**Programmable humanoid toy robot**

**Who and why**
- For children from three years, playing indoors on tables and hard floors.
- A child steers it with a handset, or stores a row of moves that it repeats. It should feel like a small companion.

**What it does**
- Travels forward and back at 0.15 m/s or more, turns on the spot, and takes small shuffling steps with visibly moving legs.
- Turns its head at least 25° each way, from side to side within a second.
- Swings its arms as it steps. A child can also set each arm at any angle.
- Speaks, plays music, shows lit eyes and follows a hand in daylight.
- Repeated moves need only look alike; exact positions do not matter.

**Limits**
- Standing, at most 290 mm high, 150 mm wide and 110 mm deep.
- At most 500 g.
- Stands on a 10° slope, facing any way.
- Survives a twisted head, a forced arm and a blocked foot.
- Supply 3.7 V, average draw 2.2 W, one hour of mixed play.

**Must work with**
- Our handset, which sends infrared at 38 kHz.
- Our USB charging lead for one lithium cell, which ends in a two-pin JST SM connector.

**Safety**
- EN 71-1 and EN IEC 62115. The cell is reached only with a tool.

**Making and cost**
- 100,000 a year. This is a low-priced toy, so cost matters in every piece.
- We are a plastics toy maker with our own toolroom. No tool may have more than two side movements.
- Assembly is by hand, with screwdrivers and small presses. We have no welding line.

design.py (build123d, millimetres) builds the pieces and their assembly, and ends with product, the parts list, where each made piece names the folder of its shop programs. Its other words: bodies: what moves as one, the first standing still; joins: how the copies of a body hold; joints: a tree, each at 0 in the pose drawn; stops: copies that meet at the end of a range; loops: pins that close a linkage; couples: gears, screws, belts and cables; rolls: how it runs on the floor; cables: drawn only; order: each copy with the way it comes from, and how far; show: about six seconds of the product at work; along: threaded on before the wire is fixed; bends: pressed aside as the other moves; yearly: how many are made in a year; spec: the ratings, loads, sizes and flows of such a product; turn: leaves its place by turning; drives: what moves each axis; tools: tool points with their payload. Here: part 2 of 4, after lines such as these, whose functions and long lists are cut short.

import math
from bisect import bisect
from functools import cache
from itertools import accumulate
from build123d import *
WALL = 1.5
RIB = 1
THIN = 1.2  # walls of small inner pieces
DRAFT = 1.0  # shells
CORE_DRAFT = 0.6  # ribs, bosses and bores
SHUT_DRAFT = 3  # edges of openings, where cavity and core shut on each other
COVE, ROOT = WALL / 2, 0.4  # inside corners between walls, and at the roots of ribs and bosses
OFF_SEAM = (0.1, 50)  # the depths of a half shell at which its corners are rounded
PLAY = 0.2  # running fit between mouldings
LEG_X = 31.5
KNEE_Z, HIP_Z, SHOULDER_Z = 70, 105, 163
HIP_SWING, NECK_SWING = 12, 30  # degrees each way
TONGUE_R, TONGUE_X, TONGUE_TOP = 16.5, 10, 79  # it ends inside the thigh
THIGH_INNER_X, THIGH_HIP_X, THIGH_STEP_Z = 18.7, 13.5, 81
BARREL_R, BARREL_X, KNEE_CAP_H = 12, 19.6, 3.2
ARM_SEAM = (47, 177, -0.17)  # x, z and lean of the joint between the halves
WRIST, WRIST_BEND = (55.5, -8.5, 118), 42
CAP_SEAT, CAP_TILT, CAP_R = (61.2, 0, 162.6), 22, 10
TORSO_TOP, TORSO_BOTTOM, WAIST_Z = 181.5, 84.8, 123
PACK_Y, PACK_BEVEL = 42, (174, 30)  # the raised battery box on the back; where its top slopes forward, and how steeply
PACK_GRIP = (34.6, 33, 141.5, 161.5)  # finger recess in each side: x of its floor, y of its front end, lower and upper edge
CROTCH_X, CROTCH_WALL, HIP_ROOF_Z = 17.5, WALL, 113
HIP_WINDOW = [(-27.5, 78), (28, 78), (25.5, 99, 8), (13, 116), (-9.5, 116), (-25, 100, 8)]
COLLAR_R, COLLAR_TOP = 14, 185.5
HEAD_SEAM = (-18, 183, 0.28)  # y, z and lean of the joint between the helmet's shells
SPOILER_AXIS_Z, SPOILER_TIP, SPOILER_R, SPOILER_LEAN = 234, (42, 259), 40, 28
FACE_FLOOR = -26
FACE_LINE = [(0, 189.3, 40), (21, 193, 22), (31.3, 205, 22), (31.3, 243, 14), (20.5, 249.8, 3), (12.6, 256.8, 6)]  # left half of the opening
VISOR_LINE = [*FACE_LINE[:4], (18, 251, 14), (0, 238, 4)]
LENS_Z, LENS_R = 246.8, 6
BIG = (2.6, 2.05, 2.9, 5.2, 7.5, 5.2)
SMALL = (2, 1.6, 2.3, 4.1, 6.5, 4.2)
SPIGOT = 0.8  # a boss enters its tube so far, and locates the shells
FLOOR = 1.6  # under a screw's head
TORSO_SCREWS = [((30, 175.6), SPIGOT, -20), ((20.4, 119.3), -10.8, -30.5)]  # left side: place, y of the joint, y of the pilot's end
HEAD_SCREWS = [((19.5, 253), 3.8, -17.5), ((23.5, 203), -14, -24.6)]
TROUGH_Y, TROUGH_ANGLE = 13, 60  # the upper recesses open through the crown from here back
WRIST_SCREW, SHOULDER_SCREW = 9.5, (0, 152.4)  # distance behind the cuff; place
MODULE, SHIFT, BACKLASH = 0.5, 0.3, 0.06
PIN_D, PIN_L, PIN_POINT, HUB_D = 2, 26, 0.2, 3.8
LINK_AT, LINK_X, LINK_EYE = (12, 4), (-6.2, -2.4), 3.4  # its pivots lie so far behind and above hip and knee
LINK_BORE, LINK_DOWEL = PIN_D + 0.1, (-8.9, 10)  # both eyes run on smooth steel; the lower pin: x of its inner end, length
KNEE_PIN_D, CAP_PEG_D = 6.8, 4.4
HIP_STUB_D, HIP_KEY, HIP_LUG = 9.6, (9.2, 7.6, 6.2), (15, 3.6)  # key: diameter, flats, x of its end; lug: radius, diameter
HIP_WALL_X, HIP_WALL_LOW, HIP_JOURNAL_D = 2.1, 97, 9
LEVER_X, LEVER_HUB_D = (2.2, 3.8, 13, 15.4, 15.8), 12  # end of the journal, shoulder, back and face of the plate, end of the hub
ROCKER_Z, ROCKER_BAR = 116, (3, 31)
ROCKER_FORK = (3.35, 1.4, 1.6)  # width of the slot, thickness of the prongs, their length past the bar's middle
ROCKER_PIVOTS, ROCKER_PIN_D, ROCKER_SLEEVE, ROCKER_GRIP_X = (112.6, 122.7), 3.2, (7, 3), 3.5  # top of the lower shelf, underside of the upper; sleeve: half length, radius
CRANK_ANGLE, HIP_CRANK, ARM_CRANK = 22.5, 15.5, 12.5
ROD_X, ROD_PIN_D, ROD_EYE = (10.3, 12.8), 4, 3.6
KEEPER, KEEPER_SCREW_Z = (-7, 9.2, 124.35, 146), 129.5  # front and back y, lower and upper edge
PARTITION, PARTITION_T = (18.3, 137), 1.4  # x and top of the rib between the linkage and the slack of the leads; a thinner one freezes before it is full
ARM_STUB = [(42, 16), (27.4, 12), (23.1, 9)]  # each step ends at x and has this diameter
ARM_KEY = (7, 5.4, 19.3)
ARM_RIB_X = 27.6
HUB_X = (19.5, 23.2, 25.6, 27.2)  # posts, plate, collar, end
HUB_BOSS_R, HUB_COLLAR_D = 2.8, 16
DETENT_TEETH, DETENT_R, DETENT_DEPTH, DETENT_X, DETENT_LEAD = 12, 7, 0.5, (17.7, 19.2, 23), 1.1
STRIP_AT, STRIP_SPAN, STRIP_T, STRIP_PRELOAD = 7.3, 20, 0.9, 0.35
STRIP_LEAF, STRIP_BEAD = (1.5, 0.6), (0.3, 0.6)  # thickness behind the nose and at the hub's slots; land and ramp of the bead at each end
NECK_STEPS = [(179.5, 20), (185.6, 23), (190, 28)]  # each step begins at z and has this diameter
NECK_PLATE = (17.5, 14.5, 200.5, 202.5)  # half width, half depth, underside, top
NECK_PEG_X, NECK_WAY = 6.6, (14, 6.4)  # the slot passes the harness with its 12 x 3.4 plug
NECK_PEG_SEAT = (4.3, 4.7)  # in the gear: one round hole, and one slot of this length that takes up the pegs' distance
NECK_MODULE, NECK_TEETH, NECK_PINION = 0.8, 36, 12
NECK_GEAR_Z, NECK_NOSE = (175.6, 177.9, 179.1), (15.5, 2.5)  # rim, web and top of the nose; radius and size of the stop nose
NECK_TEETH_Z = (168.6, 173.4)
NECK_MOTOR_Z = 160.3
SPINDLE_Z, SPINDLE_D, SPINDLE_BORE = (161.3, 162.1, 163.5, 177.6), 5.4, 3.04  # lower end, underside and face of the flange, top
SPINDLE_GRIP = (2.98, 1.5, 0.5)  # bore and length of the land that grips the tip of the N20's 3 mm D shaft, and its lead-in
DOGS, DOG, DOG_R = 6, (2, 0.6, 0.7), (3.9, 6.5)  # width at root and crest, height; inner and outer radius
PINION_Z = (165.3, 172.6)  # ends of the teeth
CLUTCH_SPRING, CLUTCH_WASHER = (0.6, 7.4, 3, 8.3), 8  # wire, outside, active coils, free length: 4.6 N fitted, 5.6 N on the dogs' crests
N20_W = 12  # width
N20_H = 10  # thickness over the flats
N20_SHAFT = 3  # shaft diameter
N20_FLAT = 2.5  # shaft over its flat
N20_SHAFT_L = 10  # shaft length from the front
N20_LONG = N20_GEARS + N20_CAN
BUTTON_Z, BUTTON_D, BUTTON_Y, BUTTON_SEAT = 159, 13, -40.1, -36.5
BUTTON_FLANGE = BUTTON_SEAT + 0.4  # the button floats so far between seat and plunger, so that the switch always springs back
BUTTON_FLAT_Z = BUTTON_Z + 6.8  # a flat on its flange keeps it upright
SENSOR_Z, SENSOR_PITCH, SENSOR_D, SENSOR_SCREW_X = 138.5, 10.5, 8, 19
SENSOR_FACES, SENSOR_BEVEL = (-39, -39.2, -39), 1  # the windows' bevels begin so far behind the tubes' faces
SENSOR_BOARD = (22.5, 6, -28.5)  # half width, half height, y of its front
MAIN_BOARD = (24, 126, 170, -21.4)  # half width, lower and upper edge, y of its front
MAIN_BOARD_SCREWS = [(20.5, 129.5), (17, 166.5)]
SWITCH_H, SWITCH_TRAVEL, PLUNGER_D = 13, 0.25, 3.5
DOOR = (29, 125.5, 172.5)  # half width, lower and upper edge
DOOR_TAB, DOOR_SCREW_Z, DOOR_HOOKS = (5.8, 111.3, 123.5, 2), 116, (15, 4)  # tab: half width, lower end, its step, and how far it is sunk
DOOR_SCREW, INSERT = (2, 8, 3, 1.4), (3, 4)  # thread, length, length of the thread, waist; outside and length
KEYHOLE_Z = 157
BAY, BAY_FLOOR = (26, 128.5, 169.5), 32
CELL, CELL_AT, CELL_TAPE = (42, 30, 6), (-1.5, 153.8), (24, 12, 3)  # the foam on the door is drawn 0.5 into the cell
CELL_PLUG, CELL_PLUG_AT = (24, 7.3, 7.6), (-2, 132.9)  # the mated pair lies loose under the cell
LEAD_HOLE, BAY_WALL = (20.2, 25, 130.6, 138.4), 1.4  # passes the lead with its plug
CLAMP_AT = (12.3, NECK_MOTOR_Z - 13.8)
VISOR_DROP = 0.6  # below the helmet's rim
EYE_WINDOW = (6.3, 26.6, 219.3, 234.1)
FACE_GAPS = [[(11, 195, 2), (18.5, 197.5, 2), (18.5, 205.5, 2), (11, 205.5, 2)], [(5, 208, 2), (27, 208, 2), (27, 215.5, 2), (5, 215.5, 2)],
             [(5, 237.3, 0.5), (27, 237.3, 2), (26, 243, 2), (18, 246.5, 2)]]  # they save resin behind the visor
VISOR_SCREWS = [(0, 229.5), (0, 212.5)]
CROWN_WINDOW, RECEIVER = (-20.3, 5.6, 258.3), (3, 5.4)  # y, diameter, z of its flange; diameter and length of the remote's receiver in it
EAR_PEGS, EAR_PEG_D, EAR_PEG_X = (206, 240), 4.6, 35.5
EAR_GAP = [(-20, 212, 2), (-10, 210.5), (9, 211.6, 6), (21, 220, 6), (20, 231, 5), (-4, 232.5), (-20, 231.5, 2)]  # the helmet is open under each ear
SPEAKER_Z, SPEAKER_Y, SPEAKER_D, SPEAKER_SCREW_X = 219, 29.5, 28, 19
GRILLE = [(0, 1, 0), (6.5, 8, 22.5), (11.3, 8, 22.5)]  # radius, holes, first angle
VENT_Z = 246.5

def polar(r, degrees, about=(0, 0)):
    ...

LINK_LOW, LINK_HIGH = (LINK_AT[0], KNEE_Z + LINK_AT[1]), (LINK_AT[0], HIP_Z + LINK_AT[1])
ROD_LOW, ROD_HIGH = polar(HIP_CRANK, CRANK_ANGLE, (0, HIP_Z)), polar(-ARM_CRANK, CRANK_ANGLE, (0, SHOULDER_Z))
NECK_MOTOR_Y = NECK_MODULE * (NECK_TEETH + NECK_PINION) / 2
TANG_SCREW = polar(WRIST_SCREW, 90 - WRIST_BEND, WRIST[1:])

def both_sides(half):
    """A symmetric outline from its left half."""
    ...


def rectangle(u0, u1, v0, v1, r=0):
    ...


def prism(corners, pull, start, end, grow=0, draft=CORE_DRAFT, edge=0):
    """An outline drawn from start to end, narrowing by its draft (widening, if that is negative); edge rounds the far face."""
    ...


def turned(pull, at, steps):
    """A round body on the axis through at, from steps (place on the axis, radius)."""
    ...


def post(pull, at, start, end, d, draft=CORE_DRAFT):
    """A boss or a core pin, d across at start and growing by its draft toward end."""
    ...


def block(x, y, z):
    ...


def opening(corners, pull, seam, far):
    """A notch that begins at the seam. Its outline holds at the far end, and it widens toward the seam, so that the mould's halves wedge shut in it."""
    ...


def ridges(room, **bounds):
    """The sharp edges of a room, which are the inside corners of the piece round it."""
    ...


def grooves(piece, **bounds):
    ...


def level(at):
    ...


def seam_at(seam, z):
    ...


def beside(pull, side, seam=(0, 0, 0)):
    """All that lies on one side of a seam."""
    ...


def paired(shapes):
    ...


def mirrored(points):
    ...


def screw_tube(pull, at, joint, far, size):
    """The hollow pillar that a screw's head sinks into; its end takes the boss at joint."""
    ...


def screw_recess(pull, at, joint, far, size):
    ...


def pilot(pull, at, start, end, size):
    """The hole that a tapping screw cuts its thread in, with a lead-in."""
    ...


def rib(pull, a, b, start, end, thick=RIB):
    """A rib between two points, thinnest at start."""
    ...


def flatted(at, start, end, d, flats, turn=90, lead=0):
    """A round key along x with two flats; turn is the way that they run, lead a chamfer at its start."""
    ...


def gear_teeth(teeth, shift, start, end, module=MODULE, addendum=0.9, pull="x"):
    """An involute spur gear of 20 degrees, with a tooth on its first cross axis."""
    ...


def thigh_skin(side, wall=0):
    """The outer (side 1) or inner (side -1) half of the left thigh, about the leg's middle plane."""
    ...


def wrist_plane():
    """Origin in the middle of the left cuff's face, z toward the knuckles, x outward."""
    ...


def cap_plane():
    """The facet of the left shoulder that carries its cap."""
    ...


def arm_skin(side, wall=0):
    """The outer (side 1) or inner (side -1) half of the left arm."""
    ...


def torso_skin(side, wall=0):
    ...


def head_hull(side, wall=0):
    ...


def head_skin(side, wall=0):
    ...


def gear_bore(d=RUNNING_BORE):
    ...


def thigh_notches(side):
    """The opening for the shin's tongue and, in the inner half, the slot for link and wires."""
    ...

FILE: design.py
def thigh_room(side):
    hip = (0, HIP_Z)
    with BuildPart() as room:
        add(thigh_skin(side, WALL))
        fillet(ridges(room, x=(6, 30)), COVE)
        add(post("x", hip, 0, 20, BIG[4]) if side > 0 else post("x", hip, 0, -20, BIG[5]), mode=Mode.SUBTRACT)
        add(rib("x", hip, (0, HIP_Z + 8), side * 0.4, side * 20, 2), mode=Mode.SUBTRACT)
        if side < 0:  # the root of the stub shaft and its rib
            add([post("x", hip, -7, -20, HIP_STUB_D - 1.4), rib("x", hip, (0, HIP_Z - 15), -3, -20, THIN)], mode=Mode.SUBTRACT)
    return room.part


KNEE_JOINT = -TONGUE_X - 1.3  # where the knee pin meets the inner half


@cache
def make_left_thigh_outer():
    knee = (0, KNEE_Z)
    with BuildPart() as shell:
        add(thigh_skin(1))
        add(thigh_room(1), mode=Mode.SUBTRACT)
        add(thigh_notches(1), mode=Mode.SUBTRACT)
        add(turned("x", knee, [(KNEE_JOINT, BIG[5] / 2), (KNEE_JOINT + SPIGOT + 0.1, BIG[5] / 2), (KNEE_JOINT + SPIGOT + 0.1, KNEE_PIN_D / 2 - 0.3),
                               (KNEE_JOINT + SPIGOT + 0.4, KNEE_PIN_D / 2), (BARREL_X - 1, KNEE_PIN_D / 2 + 0.32)]))  # the knee pin
        add(post("x", knee, -2.5, BARREL_X + 1, CAP_PEG_D - 0.4), mode=Mode.SUBTRACT)
        add(pilot("x", knee, KNEE_JOINT, -3.8, BIG), mode=Mode.SUBTRACT)
        add(screw_recess("x", (0, HIP_Z), SPIGOT, 20, BIG), mode=Mode.SUBTRACT)
    return shell.part


@cache
def make_left_thigh_inner():
    knee, hip = (0, KNEE_Z), (0, HIP_Z)
    face, key = -THIGH_HIP_X + 0.5, HIP_KEY[2] - LEG_X
    with BuildPart() as shell:
        add(thigh_skin(-1))
        add(thigh_room(-1), mode=Mode.SUBTRACT)
        add(thigh_notches(-1), mode=Mode.SUBTRACT)
        add(screw_tube("x", knee, KNEE_JOINT, -BARREL_X - 1.5, BIG))
        add(screw_recess("x", knee, KNEE_JOINT, -30, BIG), mode=Mode.SUBTRACT)
        add(post("x", hip, SPIGOT, -1, BIG[5] - 0.05, 0))
        add(post("x", hip, LEVER_X[-1] + 0.1 - LEG_X, face, HIP_STUB_D))  # stub shaft, its key and the lug that limits the swing
        add(flatted(hip, key, face, *HIP_KEY[:2], lead=0.4))
        add(post("x", (0, HIP_Z - HIP_LUG[0]), CROTCH_X - CROTCH_WALL - LEG_X, face, HIP_LUG[1], 0))
        add([pilot("x", hip, SPIGOT, -7.5, BIG), pilot("x", hip, key, -9.5, BIG)], mode=Mode.SUBTRACT)
    return shell.part


def make_knee_cap():
    r, h = BARREL_R - 0.4, KNEE_CAP_H
    with BuildPart() as cap:
        add(turned("z", (0, 0), [(0, r), (0.7, r - 0.05), (h, r - 3.2), (h, 6.4), (h - 0.35, 6.1), (h - 0.35, 4.4), (h, 4.1)]))
        add(turned("z", (0, 0), [(0, r - 1.7), (h - 1.5, r - 3.7)]), mode=Mode.SUBTRACT)
        add(turned("z", (0, 0), [(h - 1, CAP_PEG_D / 2 + 0.02), (-6, CAP_PEG_D / 2 - 0.065), (-6.5, CAP_PEG_D / 2 - 0.4)]))  # cemented into the knee pin
        add(post("z", (0, 0), h - 1.5, -7, 2), mode=Mode.SUBTRACT)
    return cap.part


def strap(length, eye, bores, start, end):
    """A flat link along +z with an eye at each end."""
    with BuildPart() as link:
        with BuildSketch(Plane.YZ.offset(start)):
            with Locations((0, 0), (0, length)):
                Circle(eye)
            Rectangle(4, length, align=(Align.CENTER, Align.MIN))
        extrude(amount=end - start, taper=DRAFT)
        add([post("x", (0, z), start - 1, end + 1, d, 0) for z, d in zip((0, length), bores)], mode=Mode.SUBTRACT)
    return link.part


def make_leg_link():
    return strap(HIP_Z - KNEE_Z, LINK_EYE, [LINK_BORE] * 2, *LINK_X)


# ================================================================ gait linkage in the torso
def make_push_rod():
    return strap(math.dist(ROD_LOW, ROD_HIGH), ROD_EYE, [ROD_PIN_D + 0.25] * 2, *ROD_X)


def rod_pin(at, root):
    """Both pins of a push rod point inward, where the keeper stands before them."""
    r = ROD_PIN_D / 2
    return turned("x", at, [(root, r + 0.02), (ROD_X[0] + 0.2, r - 0.02), (ROD_X[0] - 0.1, r - 0.3)])


def make_rod_keeper():
    """A bin between the push rods: its cheeks keep them on their pins, its floor keeps the rocker in its forks, and it holds the slack of the head's leads."""
    front, back, low, high = KEEPER
    half = ROD_X[0] - PLAY
    with BuildPart() as keeper:
        add(prism(rectangle(-half, half, low, high, 1.5), "y", back, front))
        add(prism(rectangle(WALL - half, half - WALL, low + WALL, high + 3, 0.5), "y", back - THIN, front - 1, draft=-CORE_DRAFT), mode=Mode.SUBTRACT)
        add(post("y", (0, KEEPER_SCREW_Z), back + 1, back - 2, SMALL[2], 0), mode=Mode.SUBTRACT)
    return keeper.part


@cache
def make_left_hip_lever():
    """A sleeve on the thigh's key, with the inner journal, a fork for the rocker bar and the crank of the push rod."""
    start, shoulder, back, face, end = LEVER_X
    slot, prong, past = ROCKER_FORK
    crank, reach, r, journal = polar(HIP_CRANK, CRANK_ANGLE), ROCKER_Z - HIP_Z, LEVER_HUB_D / 2, HIP_JOURNAL_D / 2
    with BuildPart() as lever:
        with BuildSketch(Plane.YZ.offset(back)):
            Circle(r + 0.1)
            with Locations(polar(HIP_CRANK / 2, CRANK_ANGLE)):
                SlotCenterToCenter(HIP_CRANK, 6, rotation=CRANK_ANGLE)
        extrude(amount=face - back)
        with BuildSketch(Plane.YZ.offset(back)):
            RectangleRounded(slot + 5.2, reach + past, 1, align=(Align.CENTER, Align.MIN))
            with Locations((0, reach + past)):
                SlotCenterToCenter(2 * past, slot, rotation=90, mode=Mode.SUBTRACT)
                Rectangle(slot * 0.85, slot * 0.85, rotation=45, mode=Mode.SUBTRACT)
        extrude(amount=prong)
        add(turned("x", (0, 0), [(start, journal - 0.2), (start + 0.2, journal), (shoulder, journal), (shoulder, r - 0.6), (shoulder + 0.4, r - 0.2), (back, r - 0.08),
                                 (face, r), (end, r - 0.3)]))
        add(rod_pin(crank, back + 0.5))
        add(flatted((0, 0), HIP_KEY[2], end + 1, HIP_KEY[0] + 0.06, HIP_KEY[1] + 0.06), mode=Mode.SUBTRACT)
        add([post("x", (0, 0), HIP_KEY[2] - FLOOR, start - 1, BIG[3]), post("x", (0, 0), start, end, BIG[2], 0)], mode=Mode.SUBTRACT)
    return lever.part


def make_rocker_sleeve():
    """It is laid in high, and drops into the levers' forks and its lower bearing."""
    low, high = (z - ROCKER_Z for z in ROCKER_PIVOTS)
    r, (half, outer) = ROCKER_PIN_D / 2, ROCKER_SLEEVE
    with BuildPart() as sleeve:
        add(turned("x", (0, 0), [(-half, outer - 0.2), (0, outer), (half, outer - 0.2)]))
        add(turned("z", (0, 0), [(low - WALL - 0.3, r - 0.4), (low - WALL + 0.1, r), (high + WALL - 0.2, r), (high + WALL, r - 0.2)]))
        add(gear_bore(ROCKER_BAR[0] - 0.04), mode=Mode.SUBTRACT)  # the knurled bar is pressed in
        add(paired([post("x", (0, 0), ROCKER_GRIP_X, half + 1, ROCKER_BAR[0] + 0.1, DRAFT)]), mode=Mode.SUBTRACT)
    return sleeve.part


def make_arm_hub():
    """Swings on the arm's stub; the push rod's pin is at -y, the seat of the detent strip at +y."""
    posts, plate, collar, end = HUB_X
    crank, ends = (-ARM_CRANK, 0), [(STRIP_AT + STRIP_T / 2, s * (STRIP_SPAN / 2 + 1.4)) for s in (1, -1)]
    with BuildPart() as hub:
        with BuildSketch(Plane.YZ.offset(plate)):
            Circle(HUB_COLLAR_D / 2 + 0.2)
            SlotCenterPoint((-ARM_CRANK / 2, 0), crank, 2 * HUB_BOSS_R + 1.4)
            Polygon((0, -6), (STRIP_AT - 2, -13), (STRIP_AT + 2.8, -13), (STRIP_AT + 2.8, 13), (STRIP_AT - 2, 13), (0, 6), align=None)
        extrude(amount=collar - plate)
        add(post("x", (0, 0), end, collar - 0.5, HUB_COLLAR_D, DRAFT))  # takes a pull on the arm to the torso's shelf
        add([post("x", crank, ROD_X[1] + PLAY, plate + 0.5, 2 * HUB_BOSS_R - 0.1), rod_pin(crank, ROD_X[1] + 1)])
        add([prism(rectangle(y - 1.9, y + 1.9, z - 1.4, z + 1.4, 0.5), "x", posts, plate + 0.5, draft=-CORE_DRAFT) for y, z in ends])
        add(block((posts - 1, plate), (STRIP_AT + 0.02, STRIP_AT + STRIP_T - 0.02), (-STRIP_SPAN / 2 - 1.7, STRIP_SPAN / 2 + 1.7)), mode=Mode.SUBTRACT)  # pinches the strip's ends
        add(prism(rectangle(STRIP_AT - 0.25, STRIP_AT + STRIP_T + 0.25, -STRIP_SPAN / 2 - 1.9, STRIP_SPAN / 2 + 1.9), "x", posts, posts + 0.4, draft=35), mode=Mode.SUBTRACT)
        add(post("x", (0, 0), plate - 1, end + 1, ARM_STUB[2][1] + 0.3, 0), mode=Mode.SUBTRACT)
        add(post("x", crank, ROD_X[1] + 2, collar + 1, 2.4), mode=Mode.SUBTRACT)
    return hub.part


def make_detent_strip():
    """A tapered leaf that rocks on a bead at each end.
    Of its preload, 0.15 goes into the hub's play; over a tooth it bends 0.7 and holds 30 to 50 mN m, against 4 from the arm's weight."""
    half, nose, root = STRIP_SPAN / 2 + 1.6, DETENT_R - DETENT_DEPTH - STRIP_PRELOAD, 2.1
    (thick, thin), (land, ramp) = STRIP_LEAF, STRIP_BEAD
    side = [(nose, 0.2), (STRIP_AT, root), (STRIP_AT, half), (STRIP_AT + STRIP_T, half), (STRIP_AT + STRIP_T, half - land),
            (STRIP_AT + thin, half - land - ramp), (STRIP_AT + thin, STRIP_SPAN / 2), (STRIP_AT + thick, root)]
    with BuildPart() as strip:
        with BuildSketch(Plane.YZ.offset(HUB_X[0])):
            Polygon(*((y, -z) for y, z in side), *reversed(side), align=None)
        extrude(amount=DETENT_X[2] - HUB_X[0] - 0.5)
    return strip.part


def make_detent_wheel():
    """Keyed to the arm. It clicks all the way round, so a hand can put no more than the detent's torque into the linkage."""
    back, face, end = DETENT_X
    step = 360 / DETENT_TEETH
    with BuildPart() as wheel:
        with BuildSketch(Plane.YZ.offset(back)):
            Circle(STRIP_AT + STRIP_T + 0.3)  # keeps the strip in its seat
        extrude(amount=face - back)
        with BuildSketch(Plane.YZ.offset(face)):
            Polygon(*(polar(r, (k + part) * step) for k in range(DETENT_TEETH)
                      for r, part in ((DETENT_R - DETENT_DEPTH, -0.06), (DETENT_R - DETENT_DEPTH, 0.06), (DETENT_R, 0.32), (DETENT_R, 0.68))), align=None)
        extrude(amount=end - face)
        add(post("x", (0, 0), end - DETENT_LEAD, end, 20, 0) - post("x", (0, 0), end, face, 2 * (DETENT_R - DETENT_LEAD), 45), mode=Mode.SUBTRACT)  # lifts the strip's nose as it goes on
        add(flatted((0, 0), ARM_KEY[2], end + 1, ARM_KEY[0] + 0.08, ARM_KEY[1] + 0.08, 0), mode=Mode.SUBTRACT)
        add(post("x", (0, 0), back - 1, end, BIG[2], 0), mode=Mode.SUBTRACT)
    return wheel.part


# ================================================================ arm
# The fist's tang is two cheeks and a web. At the cuff they fill the forearm's mouth
TANG_X, TANG_CHEEK, TANG_WIDTHS, TANG_WEB = 3, 1.5, (11, 9), (-6.8, 7.15)
ARM_SCREWS = [(TANG_SCREW, WRIST[0] - TANG_X - SPIGOT, 62), (SHOULDER_SCREW, seam_at(ARM_SEAM, SHOULDER_SCREW[1]) - 1.6, 62)]  # place, joint, end of the pilot


def wrist_cut(crest=(0, -0.1), fall=0.4):
    """The forearm ends against the cuff, with draft to both sides."""
    x, z = crest
    return wrist_plane() * prism([(x - 20, z - fall), crest, (x + 20, z - fall), (20, 30), (-20, 30)], "y", -25, 25, draft=0)


@cache
def make_left_arm_outer():
    axis = (0, SHOULDER_Z)
    with BuildPart() as room:
        add(arm_skin(1, WALL))
        add(post("x", axis, 53, 66, CAP_PEG_D + 2.4), mode=Mode.SUBTRACT)
        fillet(ridges(room, x=(WRIST[0], 70), z=(SHOULDER_Z - CAP_R, SHOULDER_Z + CAP_R)), COVE)  # behind the cap
    with BuildPart() as shell:
        add(arm_skin(1))
        add(room.part, mode=Mode.SUBTRACT)
        add(wrist_cut(), mode=Mode.SUBTRACT)
        add(post("x", TANG_SCREW, WRIST[0] + TANG_X, 70, SMALL[4]) & arm_skin(1, WALL / 2))
        for at, joint, end in ARM_SCREWS:
            add(post("x", at, joint, 70, SMALL[5]) & (arm_skin(1, WALL / 2) + beside("x", -1, (ARM_SEAM[0] + 2, *ARM_SEAM[1:]))))
            add(pilot("x", at, joint, end, SMALL), mode=Mode.SUBTRACT)
        add(post("x", axis, 52, 66, CAP_PEG_D - 0.1), mode=Mode.SUBTRACT)
    return shell.part

@cache
def make_left_arm_inner():
    axis = (0, SHOULDER_Z)
    (collar, collar_d), (step, stub_d), (end, journal_d) = ARM_STUB
    with BuildPart() as room:
        add(arm_skin(-1, WALL))
        add([screw_tube("x", at, joint, 38, SMALL) for at, joint, _ in ARM_SCREWS], mode=Mode.SUBTRACT)
    with BuildPart() as shell:
        add(arm_skin(-1))
        add(turned("x", axis, [(44, collar_d / 2), (collar, collar_d / 2 - 0.1), (collar, stub_d / 2 + 0.08), (step + 0.3, stub_d / 2 - 0.08), (step, stub_d / 2 - 0.3),
                               (step, journal_d / 2 + 0.03), (end, journal_d / 2 - 0.03)]))  # the stub
        add(flatted(axis, ARM_KEY[2], end + 0.5, *ARM_KEY[:2], CRANK_ANGLE, lead=0.3))
        add(room.part, mode=Mode.SUBTRACT)
        add(wrist_cut(), mode=Mode.SUBTRACT)
        add(arm_stub_core(), mode=Mode.SUBTRACT)
        add(pilot("x", axis, ARM_KEY[2], step, BIG), mode=Mode.SUBTRACT)
        add([screw_recess("x", at, joint, 38, SMALL) for at, joint, _ in ARM_SCREWS], mode=Mode.SUBTRACT)
    return shell.part


def arm_stub_core(more=0):
    return turned("x", (0, SHOULDER_Z), [(25.4 - more, 2.6 + more), (29 - more, 2.7 + more), (29 - more, 4.2 + more), (47, 4.4 + more)])


def make_shoulder_cap():
    """Drawn on the left shoulder; its peg lies along x."""
    with BuildPart() as cap:
        add(cap_plane() * turned("z", (0, 0), [(0, CAP_R), (1, CAP_R - 0.45), (1.5, CAP_R - 1.3), (1.9, CAP_R - 4.5), (2.05, 1.5)]))
        add(turned("x", (0, SHOULDER_Z), [(CAP_SEAT[0] + 0.9, CAP_PEG_D / 2 + 0.02), (55, CAP_PEG_D / 2 - 0.055), (54.5, CAP_PEG_D / 2 - 0.4)]))  # cemented in
        add(post("x", (0, SHOULDER_Z), CAP_SEAT[0] - 1, 54, 2), mode=Mode.SUBTRACT)
    return cap.part


# Rows of the fist from the cuff's face: z, x of the middle, half thickness, half width.
CUFF_ROWS = [(0, 0, 9.6, 9.4), (0.5, 0, 10, 9.8), (4, 0, 10.1, 9.9), (4.7, 0, 9.7, 9.5)]
HAND_ROWS = [(4, 0, 9.3, 9.2), (10.6, 0.3, 8.8, 9), (11.3, 0.3, 8.3, 8.5)]
FINGER_ROWS = [(10, 0.3, 7.9, 8.3), (14, -0.1, 7.4, 8.1), (18, -1.2, 6, 7.4), (21, -2.6, 4.3, 6), (23.2, -3.9, 2.4, 3.9), (24, -4.5, 1.2, 2.2)]
FIST_ROOM = [(-1, 0, 7.8, 7.4), (10, 0.2, 6.6, 6.9), (16, -0.6, 4.7, 5.8), (20.6, -2.6, 2, 3.2)]
THUMB_ROWS = [(4, -3.8, 3.6, 3.4), (12, -4, 3.2, 3.2), (17, -4.1, 2.5, 2.5), (19, -4.2, 1.2, 1.2)]
THUMB_Y, KNOB = 5, (4, 8, 10.9)  # knob on the cuff: z, diameter, x of its face


def ovals(rows, ruled=False, inset=0, y=0):
    return Solid.make_loft([Wire([Edge.make_ellipse(a - inset, b - inset, Plane((x, y, z - inset * (z > 16)), (1, 0, 0), (0, 0, 1))).rotate(Axis((x, y, 0), (0, 0, 1)), 180)])
                            for z, x, a, b in rows], ruled=ruled)


@cache
def make_left_fist():
    with BuildPart() as fingers:
        add(ovals(FINGER_ROWS))
        for y in (-4, 0, 4):
            add(prism(rectangle(-12, 12, y - 0.45, y + 0.45), "z", 11.8, 26, draft=-DRAFT) - ovals(FINGER_ROWS, inset=0.6), mode=Mode.SUBTRACT)
    mouth, eye = (w / 2 for w in TANG_WIDTHS)
    cheeks = paired([prism(rectangle(TANG_X - TANG_CHEEK, TANG_X - 0.07, -12, 12), "z", -WRIST_SCREW - eye, 22, draft=-0.5)])
    web = prism(rectangle(-12, 12, -RIB / 2, RIB / 2), "z", eye - WRIST_SCREW - 1, 22, draft=-0.5)
    with BuildPart() as room:
        add(ovals(FIST_ROOM, ruled=True))
        add([*cheeks, web], mode=Mode.SUBTRACT)
    cheek_line = prism([(-mouth, 0.5), (0.1 - mouth, -2.5), (-eye, -WRIST_SCREW - eye, eye), (eye, -WRIST_SCREW - eye, eye), (mouth - 0.1, -2.5), (mouth, 0.5)], "x", -5, 5, draft=0)
    web_line = prism([(TANG_WEB[0], 0.5), (TANG_WEB[0] + 0.1, -2), (1 - TANG_X, -7), (TANG_X - 1, -7), (TANG_WEB[1] - 0.1, -2), (TANG_WEB[1], 0.5)], "y", -5, 5, draft=0)
    with BuildPart() as fist:
        add(ovals(CUFF_ROWS, ruled=True))
        add(ovals(HAND_ROWS, ruled=True))
        add(fingers.part)
        add(ovals(THUMB_ROWS, y=THUMB_Y))
        add(turned("x", (0, KNOB[0]), [(7, KNOB[1] / 2 - 0.1), (KNOB[2] - 0.4, KNOB[1] / 2 - 0.1), (KNOB[2], KNOB[1] / 2 - 0.5)]))
        add(room.part, mode=Mode.SUBTRACT)
        add([*(cheek & cheek_line for cheek in cheeks), web & web_line])
        add(fist_eye(), mode=Mode.SUBTRACT)
    return fist.part


def fist_eye(reach=TANG_X + 1):
    return post("x", (0, -WRIST_SCREW), -TANG_X - 0.2, reach, SMALL[5] + 2 * PLAY, 0)


# ================================================================ torso
LUG_SLOT = HIP_LUG[1] / 2 + HIP_LUG[0] * math.sin(math.radians(HIP_SWING))
NECK_STOP_X = NECK_NOSE[0] * math.sin(math.radians(NECK_SWING)) + NECK_NOSE[1]


def hip_windows(side):
    bay = [(CROTCH_X, 60), (70, 60), (70, HIP_ROOF_Z), (CROTCH_X + 2, HIP_ROOF_Z), (CROTCH_X, HIP_ROOF_Z - 2)]  # it spares the cove between wall and roof
    return paired([prism(HIP_WINDOW, "x", 10, 60, draft=0) & prism(bay, "y", 0, side * 45)])


def torso_bearings(side):
    """Half bores in the seam, for neck, shoulders, hips and rocker, and the slots for the hip lugs and the leg wires."""
    shoulder = post("x", (0, SHOULDER_Z), 26, 55, ARM_STUB[1][1] + 0.3, 0.4)
    lug_z = HIP_Z - HIP_LUG[0]
    slots = [prism(rectangle(13, CROTCH_X + 1, lug_z - HIP_LUG[1] / 2 - 0.3, lug_z + HIP_LUG[1] / 2 + 0.5), "y", -side, side * LUG_SLOT)]
    slots += [prism(rectangle(LEG_X + LINK_X[0] + 0.4, LEG_X + LINK_X[1] - 0.4, HIP_ROOF_Z - 1, HIP_ROOF_Z + 3), "y", -1, 8)] * (side > 0)
    return [post("z", (0, 0), 177, 200, NECK_STEPS[0][1] + 2 * PLAY, 0), post("z", (0, 0), ROCKER_PIVOTS[0] - 2.2, ROCKER_PIVOTS[1] + 2, ROCKER_PIN_D + PLAY, 0),
            *paired([shoulder, post("x", (0, HIP_Z), 13, CROTCH_X + 1, HIP_STUB_D + PLAY + 0.02, 0), post("x", (0, HIP_Z), 1.8, 5, HIP_JOURNAL_D + PLAY, 0), *slots])]


def torso_ribs(side):
    """Crotch walls with the roofs over the hips, the inner bearings of hips and shoulders, and the rocker's two shelves."""
    x, z, far = CROTCH_X, HIP_ROOF_Z, side * 45
    crotch = [(x - CROTCH_WALL, 70), (x, 70), (x, z), (50, z), (50, z + THIN), (x - CROTCH_WALL, z + THIN)]
    low = SHOULDER_Z - HUB_COLLAR_D / 2
    shelf = [(50, low), (50, low + RIB), (ARM_RIB_X + RIB, low + RIB)] if side < 0 else [(ARM_RIB_X + RIB, low)]  # props the bearing against the side wall
    shoulder = [(ARM_RIB_X, 190), (ARM_RIB_X, low), *shelf, (ARM_RIB_X + RIB, 190)]
    (lower, upper), outer = ROCKER_PIVOTS, HIP_WALL_X + WALL
    arch = both_sides([(HIP_WALL_X, lower - WALL), (HIP_WALL_X, HIP_WALL_LOW), (outer, HIP_WALL_LOW), (outer, lower)])
    return [*paired([prism(line, "y", 0, far, draft=-CORE_DRAFT) for line in (crotch, shoulder)]),
            *(prism(line, "y", 0, far, draft=-0.5) for line in (arch, rectangle(-outer, outer, upper, upper + WALL)))]


def collar(side):
    return turned("z", (0, 0), [(TORSO_TOP - 1.2, COLLAR_R), (COLLAR_TOP - 0.6, COLLAR_R), (COLLAR_TOP, COLLAR_R - 0.6)]) & beside("y", side)


def make_torso_front():
    button, board_y, bearing, deep = (0, BUTTON_Z), MAIN_BOARD[3], ARM_RIB_X + RIB / 2, [-y for y in OFF_SEAM[::-1]]
    holder = [(x, SENSOR_Z) for x in (SENSOR_SCREW_X, -SENSOR_SCREW_X)]
    with BuildPart() as room:
        add(torso_skin(-1, WALL))
        add(torso_ribs(-1), mode=Mode.SUBTRACT)
        for at, joint, _ in TORSO_SCREWS:
            add(paired([post("y", at, joint, -45, BIG[5])]), mode=Mode.SUBTRACT)
        add(paired([rib("y", TORSO_SCREWS[0][0], (TORSO_SCREWS[0][0][0], 190), -1.5, -45, 2.4)]), mode=Mode.SUBTRACT)
        fillet(ridges(room, x=(0, bearing), y=deep) + ridges(room, x=(bearing, 50), y=deep, z=(0, 174)), COVE)
        add([post("y", at, board_y, -45, SMALL[5] + 0.4) for at in mirrored(MAIN_BOARD_SCREWS)], mode=Mode.SUBTRACT)
        add([post("y", at, SENSOR_BOARD[2] - THIN, -45, SMALL[5] + 0.4) for at in holder], mode=Mode.SUBTRACT)
        stop = [(NECK_STOP_X, TORSO_TOP), (NECK_STOP_X, NECK_GEAR_Z[0]), (NECK_STOP_X + RIB, NECK_GEAR_Z[0]), (NECK_STOP_X + 3.6, TORSO_TOP)]
        add(paired([prism(stop, "y", -12, -45, draft=-CORE_DRAFT)]), mode=Mode.SUBTRACT)  # stops of the neck
        fillet(ridges(room, x=(0, MAIN_BOARD[0]), y=deep), ROOT)
        add(post("y", button, BUTTON_SEAT, -45, BUTTON_D + 4), mode=Mode.SUBTRACT)
        add(prism(rectangle(-4, 4, BUTTON_FLAT_Z + 0.35, BUTTON_FLAT_Z + 0.35 + THIN), "y", BUTTON_FLANGE + THIN + 0.5, -45, draft=-CORE_DRAFT), mode=Mode.SUBTRACT)
    with BuildPart() as shell:
        add(torso_skin(-1))
        add(collar(-1))
        add(room.part, mode=Mode.SUBTRACT)
        add(paired([post("y", *TORSO_SCREWS[0][:2], -1, BIG[5] - 0.05, 0)]))
        add(hip_windows(-1), mode=Mode.SUBTRACT)
        add(torso_bearings(-1), mode=Mode.SUBTRACT)
        for at, joint, end in TORSO_SCREWS:
            add(paired([pilot("y", at, joint, end, BIG)]), mode=Mode.SUBTRACT)
        add([pilot("y", at, board_y, -33.5, SMALL) for at in mirrored(MAIN_BOARD_SCREWS)], mode=Mode.SUBTRACT)
        add([pilot("y", at, SENSOR_BOARD[2] - THIN, -36, SMALL) for at in holder], mode=Mode.SUBTRACT)
        add(turned("y", button, [(BUTTON_SEAT + 1, BUTTON_D / 2 + 0.28), (BUTTON_SEAT - 1.3, BUTTON_D / 2 + 0.32), (BUTTON_Y - 0.5, BUTTON_D / 2 + 2.5)]), mode=Mode.SUBTRACT)  # the button's dish
        r = SENSOR_D / 2 + 0.1
        add([turned("y", (k * SENSOR_PITCH, SENSOR_Z), [(-33, r), (face + SENSOR_BEVEL, r), (face - 0.5, r + 1.1)]) for k, face in zip((-1, 0, 1), SENSOR_FACES)], mode=Mode.SUBTRACT)
    return shell.part


DOOR_LINE = both_sides([(DOOR_TAB[0], DOOR_TAB[2]), (DOOR_TAB[0], DOOR[1]), (DOOR[0], DOOR[1], 2), (DOOR[0], DOOR[2], 2)])
TAB_LINE = rectangle(-DOOR_TAB[0], DOOR_TAB[0], DOOR_TAB[1], DOOR[1] + 1.5, 1.2)
DOOR_BACK, TAB_FACE = PACK_Y - WALL, PACK_Y - DOOR_TAB[3]
INSERT_Y = TAB_FACE - DOOR_SCREW[1] + DOOR_SCREW[2]  # the thread has room to run free between insert and door


def battery_bay(wall=0):
    """The hollows that the door covers; with a wall, what they take from the torso's room."""
    floor = min(wall, THIN)
    return [prism(rectangle(-BAY[0], BAY[0], *BAY[1:], 2), "y", PACK_Y + 1, BAY_FLOOR - floor, wall, DRAFT, edge=THIN / 2 + floor),
            prism(DOOR_LINE, "y", PACK_Y + 1, DOOR_BACK - wall, PLAY + wall, DRAFT),
            prism(TAB_LINE, "y", PACK_Y + 1, TAB_FACE - WALL - wall, PLAY + 0.1 + wall, DRAFT)]


def bay_ribs():
    """Low ribs round the cell and its plug, which leave room for the leads and for fingers."""
    (x, z), (long, wide, _), off = CELL_AT, CELL, ROOT + WALL / 2
    fence, ends = z - wide / 2 - off, [CELL_PLUG_AT[0] + s * (CELL_PLUG[0] / 2 + off) for s in (1, -1)]
    lines = [*(((x + s * (long / 2 + off), z - 7), (x + s * (long / 2 + off), z + 7), 2.5) for s in (1, -1)),
             *(((end, BAY[1] - 0.5), (end, fence), 2.5) for end in ends), ((ends[0] + WALL, fence), (ends[1] - WALL, fence), 4.5)]
    return [rib("y", a, b, BAY_FLOOR + high, BAY_FLOOR - 0.5, WALL) for a, b, high in lines]


def hook_slots():
    x, half = DOOR_HOOKS
    return paired([opening(rectangle(x - half - 0.2, x + half + 0.2, BAY[2] - 1.4, DOOR[2] + 2.1), "y", 28, DOOR_BACK + 0.02)])


def link_pin_holes(reach=33):
    """The pin's smooth end lies in the inner lug, its knurl bites into the outer."""
    return paired([post("x", LINK_HIGH, LEG_X + LINK_X[0] - 2.6, reach, PIN_D + 0.06, 0)])


def make_torso_rear():
    width, thick, long = N20_W, N20_H, N20_LONG
    front, back = NECK_MOTOR_Y - thick / 2, NECK_MOTOR_Y + thick / 2
    cradle = [prism(rectangle(-WALL / 2, WALL / 2, NECK_MOTOR_Z - long - 1, NECK_MOTOR_Z + 1), "y", back, 34, draft=-CORE_DRAFT),
              *paired([prism(rectangle(width / 2 + 0.15, width / 2 + 0.15 + WALL, NECK_MOTOR_Z - long - 1, NECK_MOTOR_Z + 1), "y", front + 2, 34, draft=-CORE_DRAFT)]),
              *(prism(rectangle(-width / 2 - 1, width / 2 + 1, z, z + WALL), "y", NECK_MOTOR_Y + 3, 34, draft=-CORE_DRAFT) for z in (NECK_MOTOR_Z + 0.1, NECK_MOTOR_Z - long - WALL - 0.1))]
    forks, middle = (LEG_X + LINK_X[0] - 0.4 - WALL, LEG_X + LINK_X[1] + 0.4), (0, HIP_WALL_X + 2 * WALL)
    with BuildPart() as box:  # the battery bay from within the torso
        add(battery_bay(BAY_WALL))
        fillet(grooves(box, y=level(DOOR_BACK - BAY_WALL), z=(DOOR[1], DOOR[2])), COVE)
        add(cradle)  # holds the neck's gear motor
        add([post("y", at, front + 0.1, 34, SMALL[5] + 1) for at in mirrored([CLAMP_AT])])
        fillet(grooves(box, y=level(BAY_FLOOR - THIN)), ROOT)
    with BuildPart() as bay:
        add(battery_bay())
        add(bay_ribs(), mode=Mode.SUBTRACT)
        fillet(ridges(bay, y=level(BAY_FLOOR)), ROOT)
    with BuildPart() as room:
        add(torso_skin(1, WALL))
        add(torso_ribs(1), mode=Mode.SUBTRACT)
        for x in forks:  # a fork under each roof carries the leg link
            add(paired([prism(rectangle(x, x + WALL, LINK_HIGH[1] - 3, HIP_ROOF_Z + 0.6), "y", LINK_HIGH[0] - 3, 45, draft=-CORE_DRAFT)]), mode=Mode.SUBTRACT)
        fillet(ridges(room, x=(CROTCH_X / 2, 50), y=OFF_SEAM, z=(0, HIP_ROOF_Z + 2))  # crotch walls, roofs and forks
               + ridges(room, x=(PACK_GRIP[0] - 2 * WALL, 50), y=OFF_SEAM, z=(WAIST_Z, BAY[2]))  # finger recesses
               + ridges(room, x=(0, ARM_RIB_X + RIB / 2), y=OFF_SEAM, z=(BAY[1], TORSO_TOP)), COVE)  # between the shoulder ribs
        add(box.part, mode=Mode.SUBTRACT)
        fillet(ridges(room, x=middle, y=OFF_SEAM, z=(0, ROCKER_PIVOTS[0] - 2 * WALL)) + ridges(room, x=middle, y=OFF_SEAM, z=(ROCKER_Z, DOOR[1])), COVE)  # inner hip walls, upper shelf
        for at, joint, _ in TORSO_SCREWS:
            add(paired([screw_tube("y", at, joint, 45, BIG)]), mode=Mode.SUBTRACT)
        add(paired([rib("y", at, (at[0], z), 0.5, 45, 3) for (at, *_), z in zip(TORSO_SCREWS, (190, HIP_ROOF_Z + 0.6))]), mode=Mode.SUBTRACT)
        add(post("y", (0, DOOR_SCREW_Z), INSERT_Y - INSERT[1] - 2.2, 40, 2 * INSERT[0] + 0.2), mode=Mode.SUBTRACT)
        add(rib("y", (0, DOOR_SCREW_Z), (0, ROCKER_PIVOTS[0] - 0.5), INSERT_Y - INSERT[1] - 2, 40, 2 * INSERT[0] - 0.4), mode=Mode.SUBTRACT)
        add(post("y", (0, KEEPER_SCREW_Z), KEEPER[1], 34, SMALL[5] + 0.2), mode=Mode.SUBTRACT)
        add(paired([rib("y", (PARTITION[0], TORSO_SCREWS[1][0][1]), PARTITION, 0.5, 45, PARTITION_T)]), mode=Mode.SUBTRACT)
        fillet(ridges(room, x=(PARTITION[0] - PARTITION_T, PARTITION[0] + PARTITION_T), y=OFF_SEAM, z=(DOOR[1], PARTITION[1] + 1)), ROOT)
    with BuildPart() as shell:
        add(torso_skin(1))
        add(collar(1))
        add(room.part, mode=Mode.SUBTRACT)
        spared = paired([block((forks[0] - 1, forks[1] + WALL + 1), (LINK_HIGH[0] - 4, 45), (LINK_HIGH[1] - 3.5, HIP_ROOF_Z + 1))])
        add([window - spared for window in hip_windows(1)], mode=Mode.SUBTRACT)
        at, joint, _ = TORSO_SCREWS[1]
        add(paired([screw_tube("y", at, joint, 1, BIG)]))
        add(torso_bearings(1), mode=Mode.SUBTRACT)
        add(bay.part, mode=Mode.SUBTRACT)
        half, low, step, _ = DOOR_TAB
        add(prism(rectangle(-half, half, low, step - 2, 1.2), "y", TAB_FACE + 0.3, PACK_Y + 0.2, PLAY, -40), mode=Mode.SUBTRACT)  # the bevel round the door's tab
        add(hook_slots() + link_pin_holes(), mode=Mode.SUBTRACT)
        for at, joint, _ in TORSO_SCREWS:
            add(paired([screw_recess("y", at, joint, 45, BIG)]), mode=Mode.SUBTRACT)
        add([pilot("y", at, front + 0.1, BAY_FLOOR - 1.6, SMALL) for at in mirrored([CLAMP_AT])], mode=Mode.SUBTRACT)
        add(pilot("y", (0, KEEPER_SCREW_Z), KEEPER[1], KEEPER[1] + 12, SMALL), mode=Mode.SUBTRACT)
        r = INSERT[0] / 2
        add(turned("y", (0, DOOR_SCREW_Z), [(TAB_FACE, r + 0.3), (INSERT_Y + 0.3, r + 0.2), (INSERT_Y, r - 0.02), (INSERT_Y - INSERT[1] - 1, r - 0.02)]), mode=Mode.SUBTRACT)
        add(prism(rectangle(*LEAD_HOLE, 1), "y", BAY_FLOOR - 2, BAY_FLOOR + 1, draft=0), mode=Mode.SUBTRACT)
    return shell.part


def make_battery_door():
    """The hole in its sunk tab is tapped M2: the waisted screw is run through it once, and then stays in the door."""
    x, half = DOOR_HOOKS
    screw, keyhole = (0, DOOR_SCREW_Z), (0, KEYHOLE_Z)
    with BuildPart() as door:
        add(prism(DOOR_LINE, "y", DOOR_BACK, PACK_Y, draft=DRAFT))
        add(paired([prism(rectangle(x - half, x + half, BAY[2] - 1.2, DOOR[2] + 1.7), "y", DOOR_BACK, DOOR_BACK - 1.4, draft=3)]))
        add(prism(TAB_LINE, "y", TAB_FACE - WALL, TAB_FACE, draft=0))
        add(prism(TAB_LINE, "y", TAB_FACE, DOOR_BACK, draft=0) & block((-DOOR[0], DOOR[0]), (TAB_FACE, DOOR_BACK), (DOOR_TAB[2], DOOR[2])))
        add(turned("y", keyhole, [(PACK_Y - 0.5, 6.6), (PACK_Y, 6.5), (PACK_Y + 1.3, 5.2)]))
        add(post("y", screw, TAB_FACE - WALL, TAB_FACE, DOOR_SCREW[0], 0), mode=Mode.SUBTRACT)
        with BuildSketch(Plane.XZ.offset(-DOOR_BACK - RIB)):  # its floor keeps points off the cell
            with Locations(keyhole):
                SlotOverall(9.4, 2.8, rotation=90)
                Circle(2.3)
        extrude(amount=-5, mode=Mode.SUBTRACT)
    return door.part


def make_power_button():
    """A loose cap on the switch's plunger. It lies flush with the chest, which takes a fall; its flange keeps it captive."""
    at, r, plunger = (0, BUTTON_Z), BUTTON_D / 2, MAIN_BOARD[3] - SWITCH_H
    with BuildPart() as button:
        add(turned("y", at, [(BUTTON_FLANGE + THIN, r + 1.3), (BUTTON_FLANGE, r + 1.3), (BUTTON_FLANGE, r), (BUTTON_Y + 0.7, r - 0.08), (BUTTON_Y + 0.1, r - 0.7), (BUTTON_Y, r - 2)]))
        add(post("y", at, BUTTON_Y + 1.6, BUTTON_SEAT + 2, BUTTON_D - 2.8, DRAFT), mode=Mode.SUBTRACT)
        add(post("y", at, plunger + 2.5, BUTTON_Y + 1, PLUNGER_D + 2.3, DRAFT))  # the stem and its socket
        add(block((-r, r), (BUTTON_FLANGE - 1, BUTTON_FLANGE + 2), (BUTTON_FLAT_Z, BUTTON_FLAT_Z + 2)), mode=Mode.SUBTRACT)
        socket = (PLUNGER_D + PLAY) / 2
        add(turned("y", at, [(BUTTON_Y + 1.6, 1.2), (plunger, 1.25), (plunger, socket), (plunger + 2, socket + 0.03), (plunger + 2.6, socket + 0.5)]), mode=Mode.SUBTRACT)
        with BuildSketch(Plane.XZ.offset(-BUTTON_Y - 0.3)):  # the sunk ring and bar that a finger feels
            with Locations(at):
                Circle(3.9)
                Circle(3.1, mode=Mode.SUBTRACT)
            with Locations((0, BUTTON_Z + 2.6)):
                Rectangle(2.8, 4, mode=Mode.SUBTRACT)
                Rectangle(0.9, 3.8)
        extrude(amount=1, mode=Mode.SUBTRACT)
    return button.part


def make_sensor_holder():
    """Three black tubes screen the two emitters from the receiver between them."""
    half, high, back = SENSOR_BOARD
    with BuildPart() as holder:
        add(prism(rectangle(-half, half, SENSOR_Z - 5, SENSOR_Z + 5, 2), "y", back, back - THIN))
        for k, face in zip((-1, 0, 1), SENSOR_FACES):
            at = (k * SENSOR_PITCH, SENSOR_Z)
            add(turned("y", at, [(back - 0.5, SENSOR_D / 2 + 0.08), (face + 0.3, SENSOR_D / 2 - 0.03), (face, SENSOR_D / 2 - 0.3)]))
            add(turned("y", at, [(back + 1, 3.05), (back - 1.15, 3.05), (back - 1.15, 2.75), (face + 0.5, 2.65), (face - 0.1, 3.1)]), mode=Mode.SUBTRACT)
        add([post("y", (x, SENSOR_Z), back + 1, back - 2, SMALL[2], 0) for x in (SENSOR_SCREW_X, -SENSOR_SCREW_X)], mode=Mode.SUBTRACT)
    return holder.part


# ================================================================ neck and its drive
def neck_way(low, high):
    long, wide = NECK_WAY
    return prism(rectangle(-wide / 2, wide / 2, -long / 2, long / 2, 2), "z", low, high, draft=0)


def make_neck():
    half, deep, under, top = NECK_PLATE
    (z0, d0), (z1, d1), (z2, d2) = NECK_STEPS
    pegs = mirrored([(NECK_PEG_X, 0)])
    with BuildPart() as room:
        add(turned("z", (0, 0), [(z0 + WALL, d0 / 2 - 1.7), (z1 + WALL, d0 / 2 - 1.55), (z1 + WALL, d1 / 2 - 1.7), (z2 + WALL, d1 / 2 - 1.55),
                                 (z2 + WALL, d2 / 2 - 1.75), (top + 1, d2 / 2 - 1.55)]))
        add([post("z", at, z0 + 5, z0, SMALL[5] + 0.2) for at in pegs], mode=Mode.SUBTRACT)
    with BuildPart() as neck:
        add(turned("z", (0, 0), [(z0, d0 / 2 - 0.4), (z0 + 0.4, d0 / 2 - 0.03), (z1, d0 / 2 + 0.04), (z1, d1 / 2), (z2, d1 / 2 + 0.06), (z2, d2 / 2 - 0.12), (under + 0.5, d2 / 2)]))
        add(prism(rectangle(-half, half, -deep, deep, 2), "z", top, under))  # slides into the helmet's rails
        add(room.part, mode=Mode.SUBTRACT)
        add([post("z", at, NECK_GEAR_Z[1] + 0.05, z0 + 0.5, SMALL[5]) for at in pegs])  # key the gear
        add([pilot("z", at, NECK_GEAR_Z[1] + 0.05, z0 + 6, SMALL) for at in pegs], mode=Mode.SUBTRACT)
        add(neck_way(z0 - 1, z0 + 2), mode=Mode.SUBTRACT)
        for low, high, across in ((z1, z2, d1), (z2, under, d2)):  # a fine seam in front and behind
            add([prism([(0, s * (across / 2 - 0.35)), (0.8, s * (across / 2 + 0.6)), (-0.8, s * (across / 2 + 0.6))], "z", low, high) for s in (1, -1)], mode=Mode.SUBTRACT)
    return neck.part


def make_neck_gear():
    """A toothed sector hangs at the back, the stop nose stands in front; its web is the flange that keeps the neck in the collar."""
    rim, web, top = NECK_GEAR_Z
    (reach, nose), (hole, slot) = NECK_NOSE, NECK_PEG_SEAT
    root, low = NECK_MODULE * (NECK_TEETH / 2 - 1.25 - SHIFT), NECK_TEETH_Z[0]
    with BuildPart() as gear:
        add(turned("z", (0, 0), [(low, root - 0.1), (top, root - 0.25), (NECK_STEPS[0][0], root - 0.8)]))
        add(gear_teeth(NECK_TEETH, -SHIFT, *NECK_TEETH_Z, NECK_MODULE, pull="z"))
        add(neck_gear_relief(), mode=Mode.SUBTRACT)
        add(prism(rectangle(-nose, nose, -reach - nose, -5, nose), "z", rim, top) & block((-5, 5), (-25, -11), (rim, top)))
        add(post("z", (0, 0), web, low - 1, 2 * root - 4), mode=Mode.SUBTRACT)
        add(neck_way(rim, top + 1), mode=Mode.SUBTRACT)
        with BuildSketch(Plane.XY.offset(rim)):
            with Locations((NECK_PEG_X, 0)):
                Circle(hole / 2)
            with Locations((-NECK_PEG_X, 0)):
                SlotOverall(slot, hole)
        extrude(amount=top + 1 - rim, mode=Mode.SUBTRACT)
    return gear.part


def neck_gear_relief():
    """All below the gear's rim but its sector."""
    return prism([(0, 0), polar(40, 35), (40, -40), (-40, -40), polar(40, 145)], "z", NECK_GEAR_Z[0], NECK_TEETH_Z[0] - 1, draft=-SHUT_DRAFT)


def dogs(play=0):
    root, crest, high = DOG
    face, top = SPINDLE_Z[2], high + play
    ridge = prism([(-root / 2 - 0.2, face - 0.2), (root / 2 + 0.2, face - 0.2), (crest / 2 - play, face + top), (play - crest / 2, face + top)], "y", DOG_R[0] - 2 * play, DOG_R[1] + 1, draft=0)
    return [ridge.rotate(Axis.Z, k * 360 / DOGS) for k in range(DOGS)]


def make_clutch_spindle():
    """Slides on the motor's D shaft as far as the end of its flat; only the tip is gripped, so that a finger presses it home."""
    low, under, face, top = SPINDLE_Z
    r, shaft_end = SPINDLE_D / 2, NECK_MOTOR_Z + N20_SHAFT_L
    tight, land, lead = SPINDLE_GRIP
    bore = [(low, SPINDLE_BORE / 2), (shaft_end - land - lead, SPINDLE_BORE / 2), (shaft_end - land, tight / 2), (shaft_end + 0.2, tight / 2)]
    with BuildPart() as spindle:
        add(post("z", (0, 0), under, face, 2 * DOG_R[1], 0))
        add([dog & post("z", (0, 0), under, top, 2 * DOG_R[1], 0) for dog in dogs()])
        add(turned("z", (0, 0), [(low, r - 0.05), (face, r), (top - 0.4, r - 0.125), (top, r - 0.45)]))
        add(turned("z", (0, 0), bore) - block((-2, 2), (N20_FLAT - N20_SHAFT / 2, 2), (low, top)), mode=Mode.SUBTRACT)
        add(pilot("z", (0, 0), top, shaft_end, SMALL), mode=Mode.SUBTRACT)
    return spindle.part


def make_neck_pinion():
    """Its grooves ride up over the spindle's dogs when a hand turns the head, or the head meets a stop."""
    face, (low, top) = SPINDLE_Z[2], PINION_Z
    with BuildPart() as pinion:
        add(post("z", (0, 0), face, low, 2 * DOG_R[1], 0))
        add(gear_teeth(NECK_PINION, SHIFT, low, top, NECK_MODULE, pull="z").rotate(Axis.Z, 180 / NECK_PINION))
        add(dogs(0.1), mode=Mode.SUBTRACT)
        add(post("z", (0, 0), top, face, SPINDLE_D + 0.04, 0.5), mode=Mode.SUBTRACT)
    return pinion.part


def make_clutch_spring():
    wire, outer = CLUTCH_SPRING[:2]
    with BuildPart() as spring:
        with BuildSketch():
            Circle(outer / 2)
            Circle(outer / 2 - wire, mode=Mode.SUBTRACT)
        extrude(amount=SPINDLE_Z[3] - PINION_Z[1])
    return spring.part


def make_motor_clamp():
    (x, z), face = CLAMP_AT, NECK_MOTOR_Y - N20_H / 2
    with BuildPart() as clamp:
        add(prism(rectangle(-x - 2.8, x + 2.8, z - 4, z + 4, 2.5), "y", face, face - 2))
        add([post("y", at, face + 1, face - 3, SMALL[2], 0) for at in mirrored([CLAMP_AT])], mode=Mode.SUBTRACT)
    return clamp.part


# ================================================================ helmet
FACE_BACK = FACE_FLOOR + WALL
EAR_PEG_PLACES = [(seam_at(HEAD_SEAM, z), z) for z in EAR_PEGS]


def face_recess(wall=0):
    return prism(both_sides(FACE_LINE), "y", FACE_FLOOR + wall, -45, wall, -DRAFT)


def eye_windows(start, end, grow=0, draft=CORE_DRAFT):
    return paired([prism(rectangle(*EYE_WINDOW, 3.5), "y", start, end, grow, draft)])


def helmet_notches(side):
    """The gaps under the ears, half bores for their pegs and, in the rear shell, the way in for the neck."""
    ears = paired([prism(EAR_GAP, "x", 31, 41, draft=0), *(post("x", at, 33, 44, EAR_PEG_D + 0.1, 0) for at in EAR_PEG_PLACES)])
    r = COLLAR_R + 0.3
    neck = [post("z", (0, 0), 180, NECK_PLATE[2] - 0.5, 2 * r, 0) + prism([(-r, 0), (-r - 0.4, -22), (r + 0.4, -22), (r, 0)], "z", 180, NECK_PLATE[2] - 0.5, draft=0)] if side > 0 else []
    return ears + neck


def gate_notches():
    """At the foot of the face's rim, room for the gate vestiges of the visor and of the forehead insert."""
    chin, brow = FACE_LINE[0][1], FACE_LINE[-1][1]
    return [opening(rectangle(-2, 2, low, high, 0.5), "y", FACE_BACK + 1, FACE_FLOOR - THIN) for low, high in ((chin - 1.5, chin + 2.5), (brow - 1.5, brow + 0.7))]


def crown_hole(top=265):
    return post("z", (0, CROWN_WINDOW[0]), CROWN_WINDOW[2] - 0.5, top, CROWN_WINDOW[1], 0)


def screw_troughs(start, wide):
    at = HEAD_SCREWS[0][0]
    return paired([rib("y", at, polar(12, TROUGH_ANGLE, at), start, 50, wide)])

def make_helmet_front():
    half, deep, under, top = NECK_PLATE
    with BuildPart() as room:
        add(head_skin(-1, WALL))
        add(block((-50, 50), (-50, FACE_BACK), (170, 270)), mode=Mode.SUBTRACT)  # the floor behind the visor
        fillet(ridges(room, y=level(FACE_BACK)), COVE)
        add(head_skin(-1, WALL) & block((-50, 50), (-50, FACE_BACK + WALL), (170, 192)))  # the chin is hollow
        add(face_recess(WALL - 0.2), mode=Mode.SUBTRACT)
        for (at, joint, _), toward in zip(HEAD_SCREWS, ((4, 7), (7, -6))):
            add(paired([post("y", at, joint, -30, BIG[5]), rib("y", at, (at[0] + 2 * toward[0], at[1] + 2 * toward[1]), joint - 1.5, -30)]), mode=Mode.SUBTRACT)
        add(paired([rib("y", (8, under - 3), (8, top + 3), -deep - 0.15, -30, WALL)]), mode=Mode.SUBTRACT)  # shut the neck in
    with BuildPart() as shell:
        add(head_skin(-1))
        add(room.part, mode=Mode.SUBTRACT)
        add(paired([post("y", *HEAD_SCREWS[0][:2], -1, BIG[5] - 0.05, 0)]))
        add(face_recess(), mode=Mode.SUBTRACT)
        add(eye_windows(FACE_FLOOR - 1, FACE_BACK + 1), mode=Mode.SUBTRACT)
        add(paired([prism(gap, "y", FACE_FLOOR - 1, FACE_BACK + 1) for gap in FACE_GAPS]), mode=Mode.SUBTRACT)
        add([post("y", at, FACE_FLOOR - 1, FACE_BACK + 1, SMALL[2], 0) for at in (*VISOR_SCREWS, (0, LENS_Z))], mode=Mode.SUBTRACT)
        add(paired([pilot("y", at, joint, end, BIG) for at, joint, end in HEAD_SCREWS]), mode=Mode.SUBTRACT)
        add([*helmet_notches(-1), *gate_notches(), crown_hole()], mode=Mode.SUBTRACT)
    return shell.part


def make_helmet_rear():
    half, _, under, top = NECK_PLATE
    speaker, r, lip = (0, SPEAKER_Z), SPEAKER_D / 2, COLLAR_R + 0.6
    rail = [(lip, under - 1.5), (half + 2.6, under - 1.5), (half + 2.6, top + 1.5), (lip, top + 1.5),
            (lip, top + 0.3), (half + 0.35, top + 0.3, THIN / 2), (half + 0.35, under - 0.3, THIN / 2), (lip, under - 0.3)]
    ears = [(x, SPEAKER_Z) for x in (SPEAKER_SCREW_X, -SPEAKER_SCREW_X)]
    seat = turned("y", speaker, [(SPEAKER_Y - 3, r + 0.2), (SPEAKER_Y, r + 0.1), (SPEAKER_Y, r - 1.1), (51, r - 1.35)])
    with BuildPart() as room:
        add(head_skin(1, WALL))
        add(post("y", speaker, SPEAKER_Y, 50, 2 * r + 0.2) - seat, mode=Mode.SUBTRACT)
        fillet([edge for edge in ridges(room, y=(SPEAKER_Y - 1, 50), z=(0, SPOILER_AXIS_Z)) if math.dist(speaker, ((edge @ 0.5).X, (edge @ 0.5).Z)) > r], COVE)
        add([rib("y", polar(r - 1, a, speaker), polar(r + 1.4, a, speaker), SPEAKER_Y - 2, 50, THIN) - seat for a in range(45, 360, 90)], mode=Mode.SUBTRACT)
        add(paired([screw_tube("y", at, joint, 50, BIG) for at, joint, _ in HEAD_SCREWS]), mode=Mode.SUBTRACT)
        add(screw_troughs(HEAD_SCREWS[0][1], BIG[4] - 0.1), mode=Mode.SUBTRACT)
        (x, z), joint, _ = HEAD_SCREWS[0]
        fillet(ridges(room, x=(x - 3, x + 6), y=(joint + 1, 25), z=(z - 1, 270)), COVE)  # along the troughs
        fillet(ridges(room, x=level(0), y=(TROUGH_Y, 50), z=(z, 270)), COVE)  # in the spoiler
        add(paired([prism(rail, "y", -11.5, 30, draft=-0.5)]), mode=Mode.SUBTRACT)  # rails for the neck's plate
        add([post("y", at, SPEAKER_Y - 3, 50, SMALL[5] + 0.2) for at in ears], mode=Mode.SUBTRACT)
    with BuildPart() as shell:
        add(head_skin(1))
        add(room.part, mode=Mode.SUBTRACT)
        at, joint, _ = HEAD_SCREWS[1]
        add(paired([screw_tube("y", at, joint, seam_at(HEAD_SEAM, at[1]) + 2, BIG)]))
        add(paired([screw_recess("y", at, joint, 50, BIG) for at, joint, _ in HEAD_SCREWS]), mode=Mode.SUBTRACT)
        add(screw_troughs(TROUGH_Y, BIG[3] + 0.1), mode=Mode.SUBTRACT)
        add([pilot("y", at, SPEAKER_Y - 3, 37.5, SMALL) for at in ears], mode=Mode.SUBTRACT)
        add([post("y", polar(radius, first + k * 360 / holes, speaker), SPEAKER_Y + 0.5, 50, 2.1, 0) for radius, holes, first in GRILLE for k in range(holes)], mode=Mode.SUBTRACT)
        add(post("y", (0, VENT_Z), 38, 50, 1.8, 0), mode=Mode.SUBTRACT)
        add(helmet_notches(1), mode=Mode.SUBTRACT)
    return shell.part


def visor_body(wall=0):
    return head_hull(-1, VISOR_DROP + wall) & prism(both_sides(VISOR_LINE), "y", FACE_FLOOR, -45, -0.1 - wall * 0.8, DRAFT)
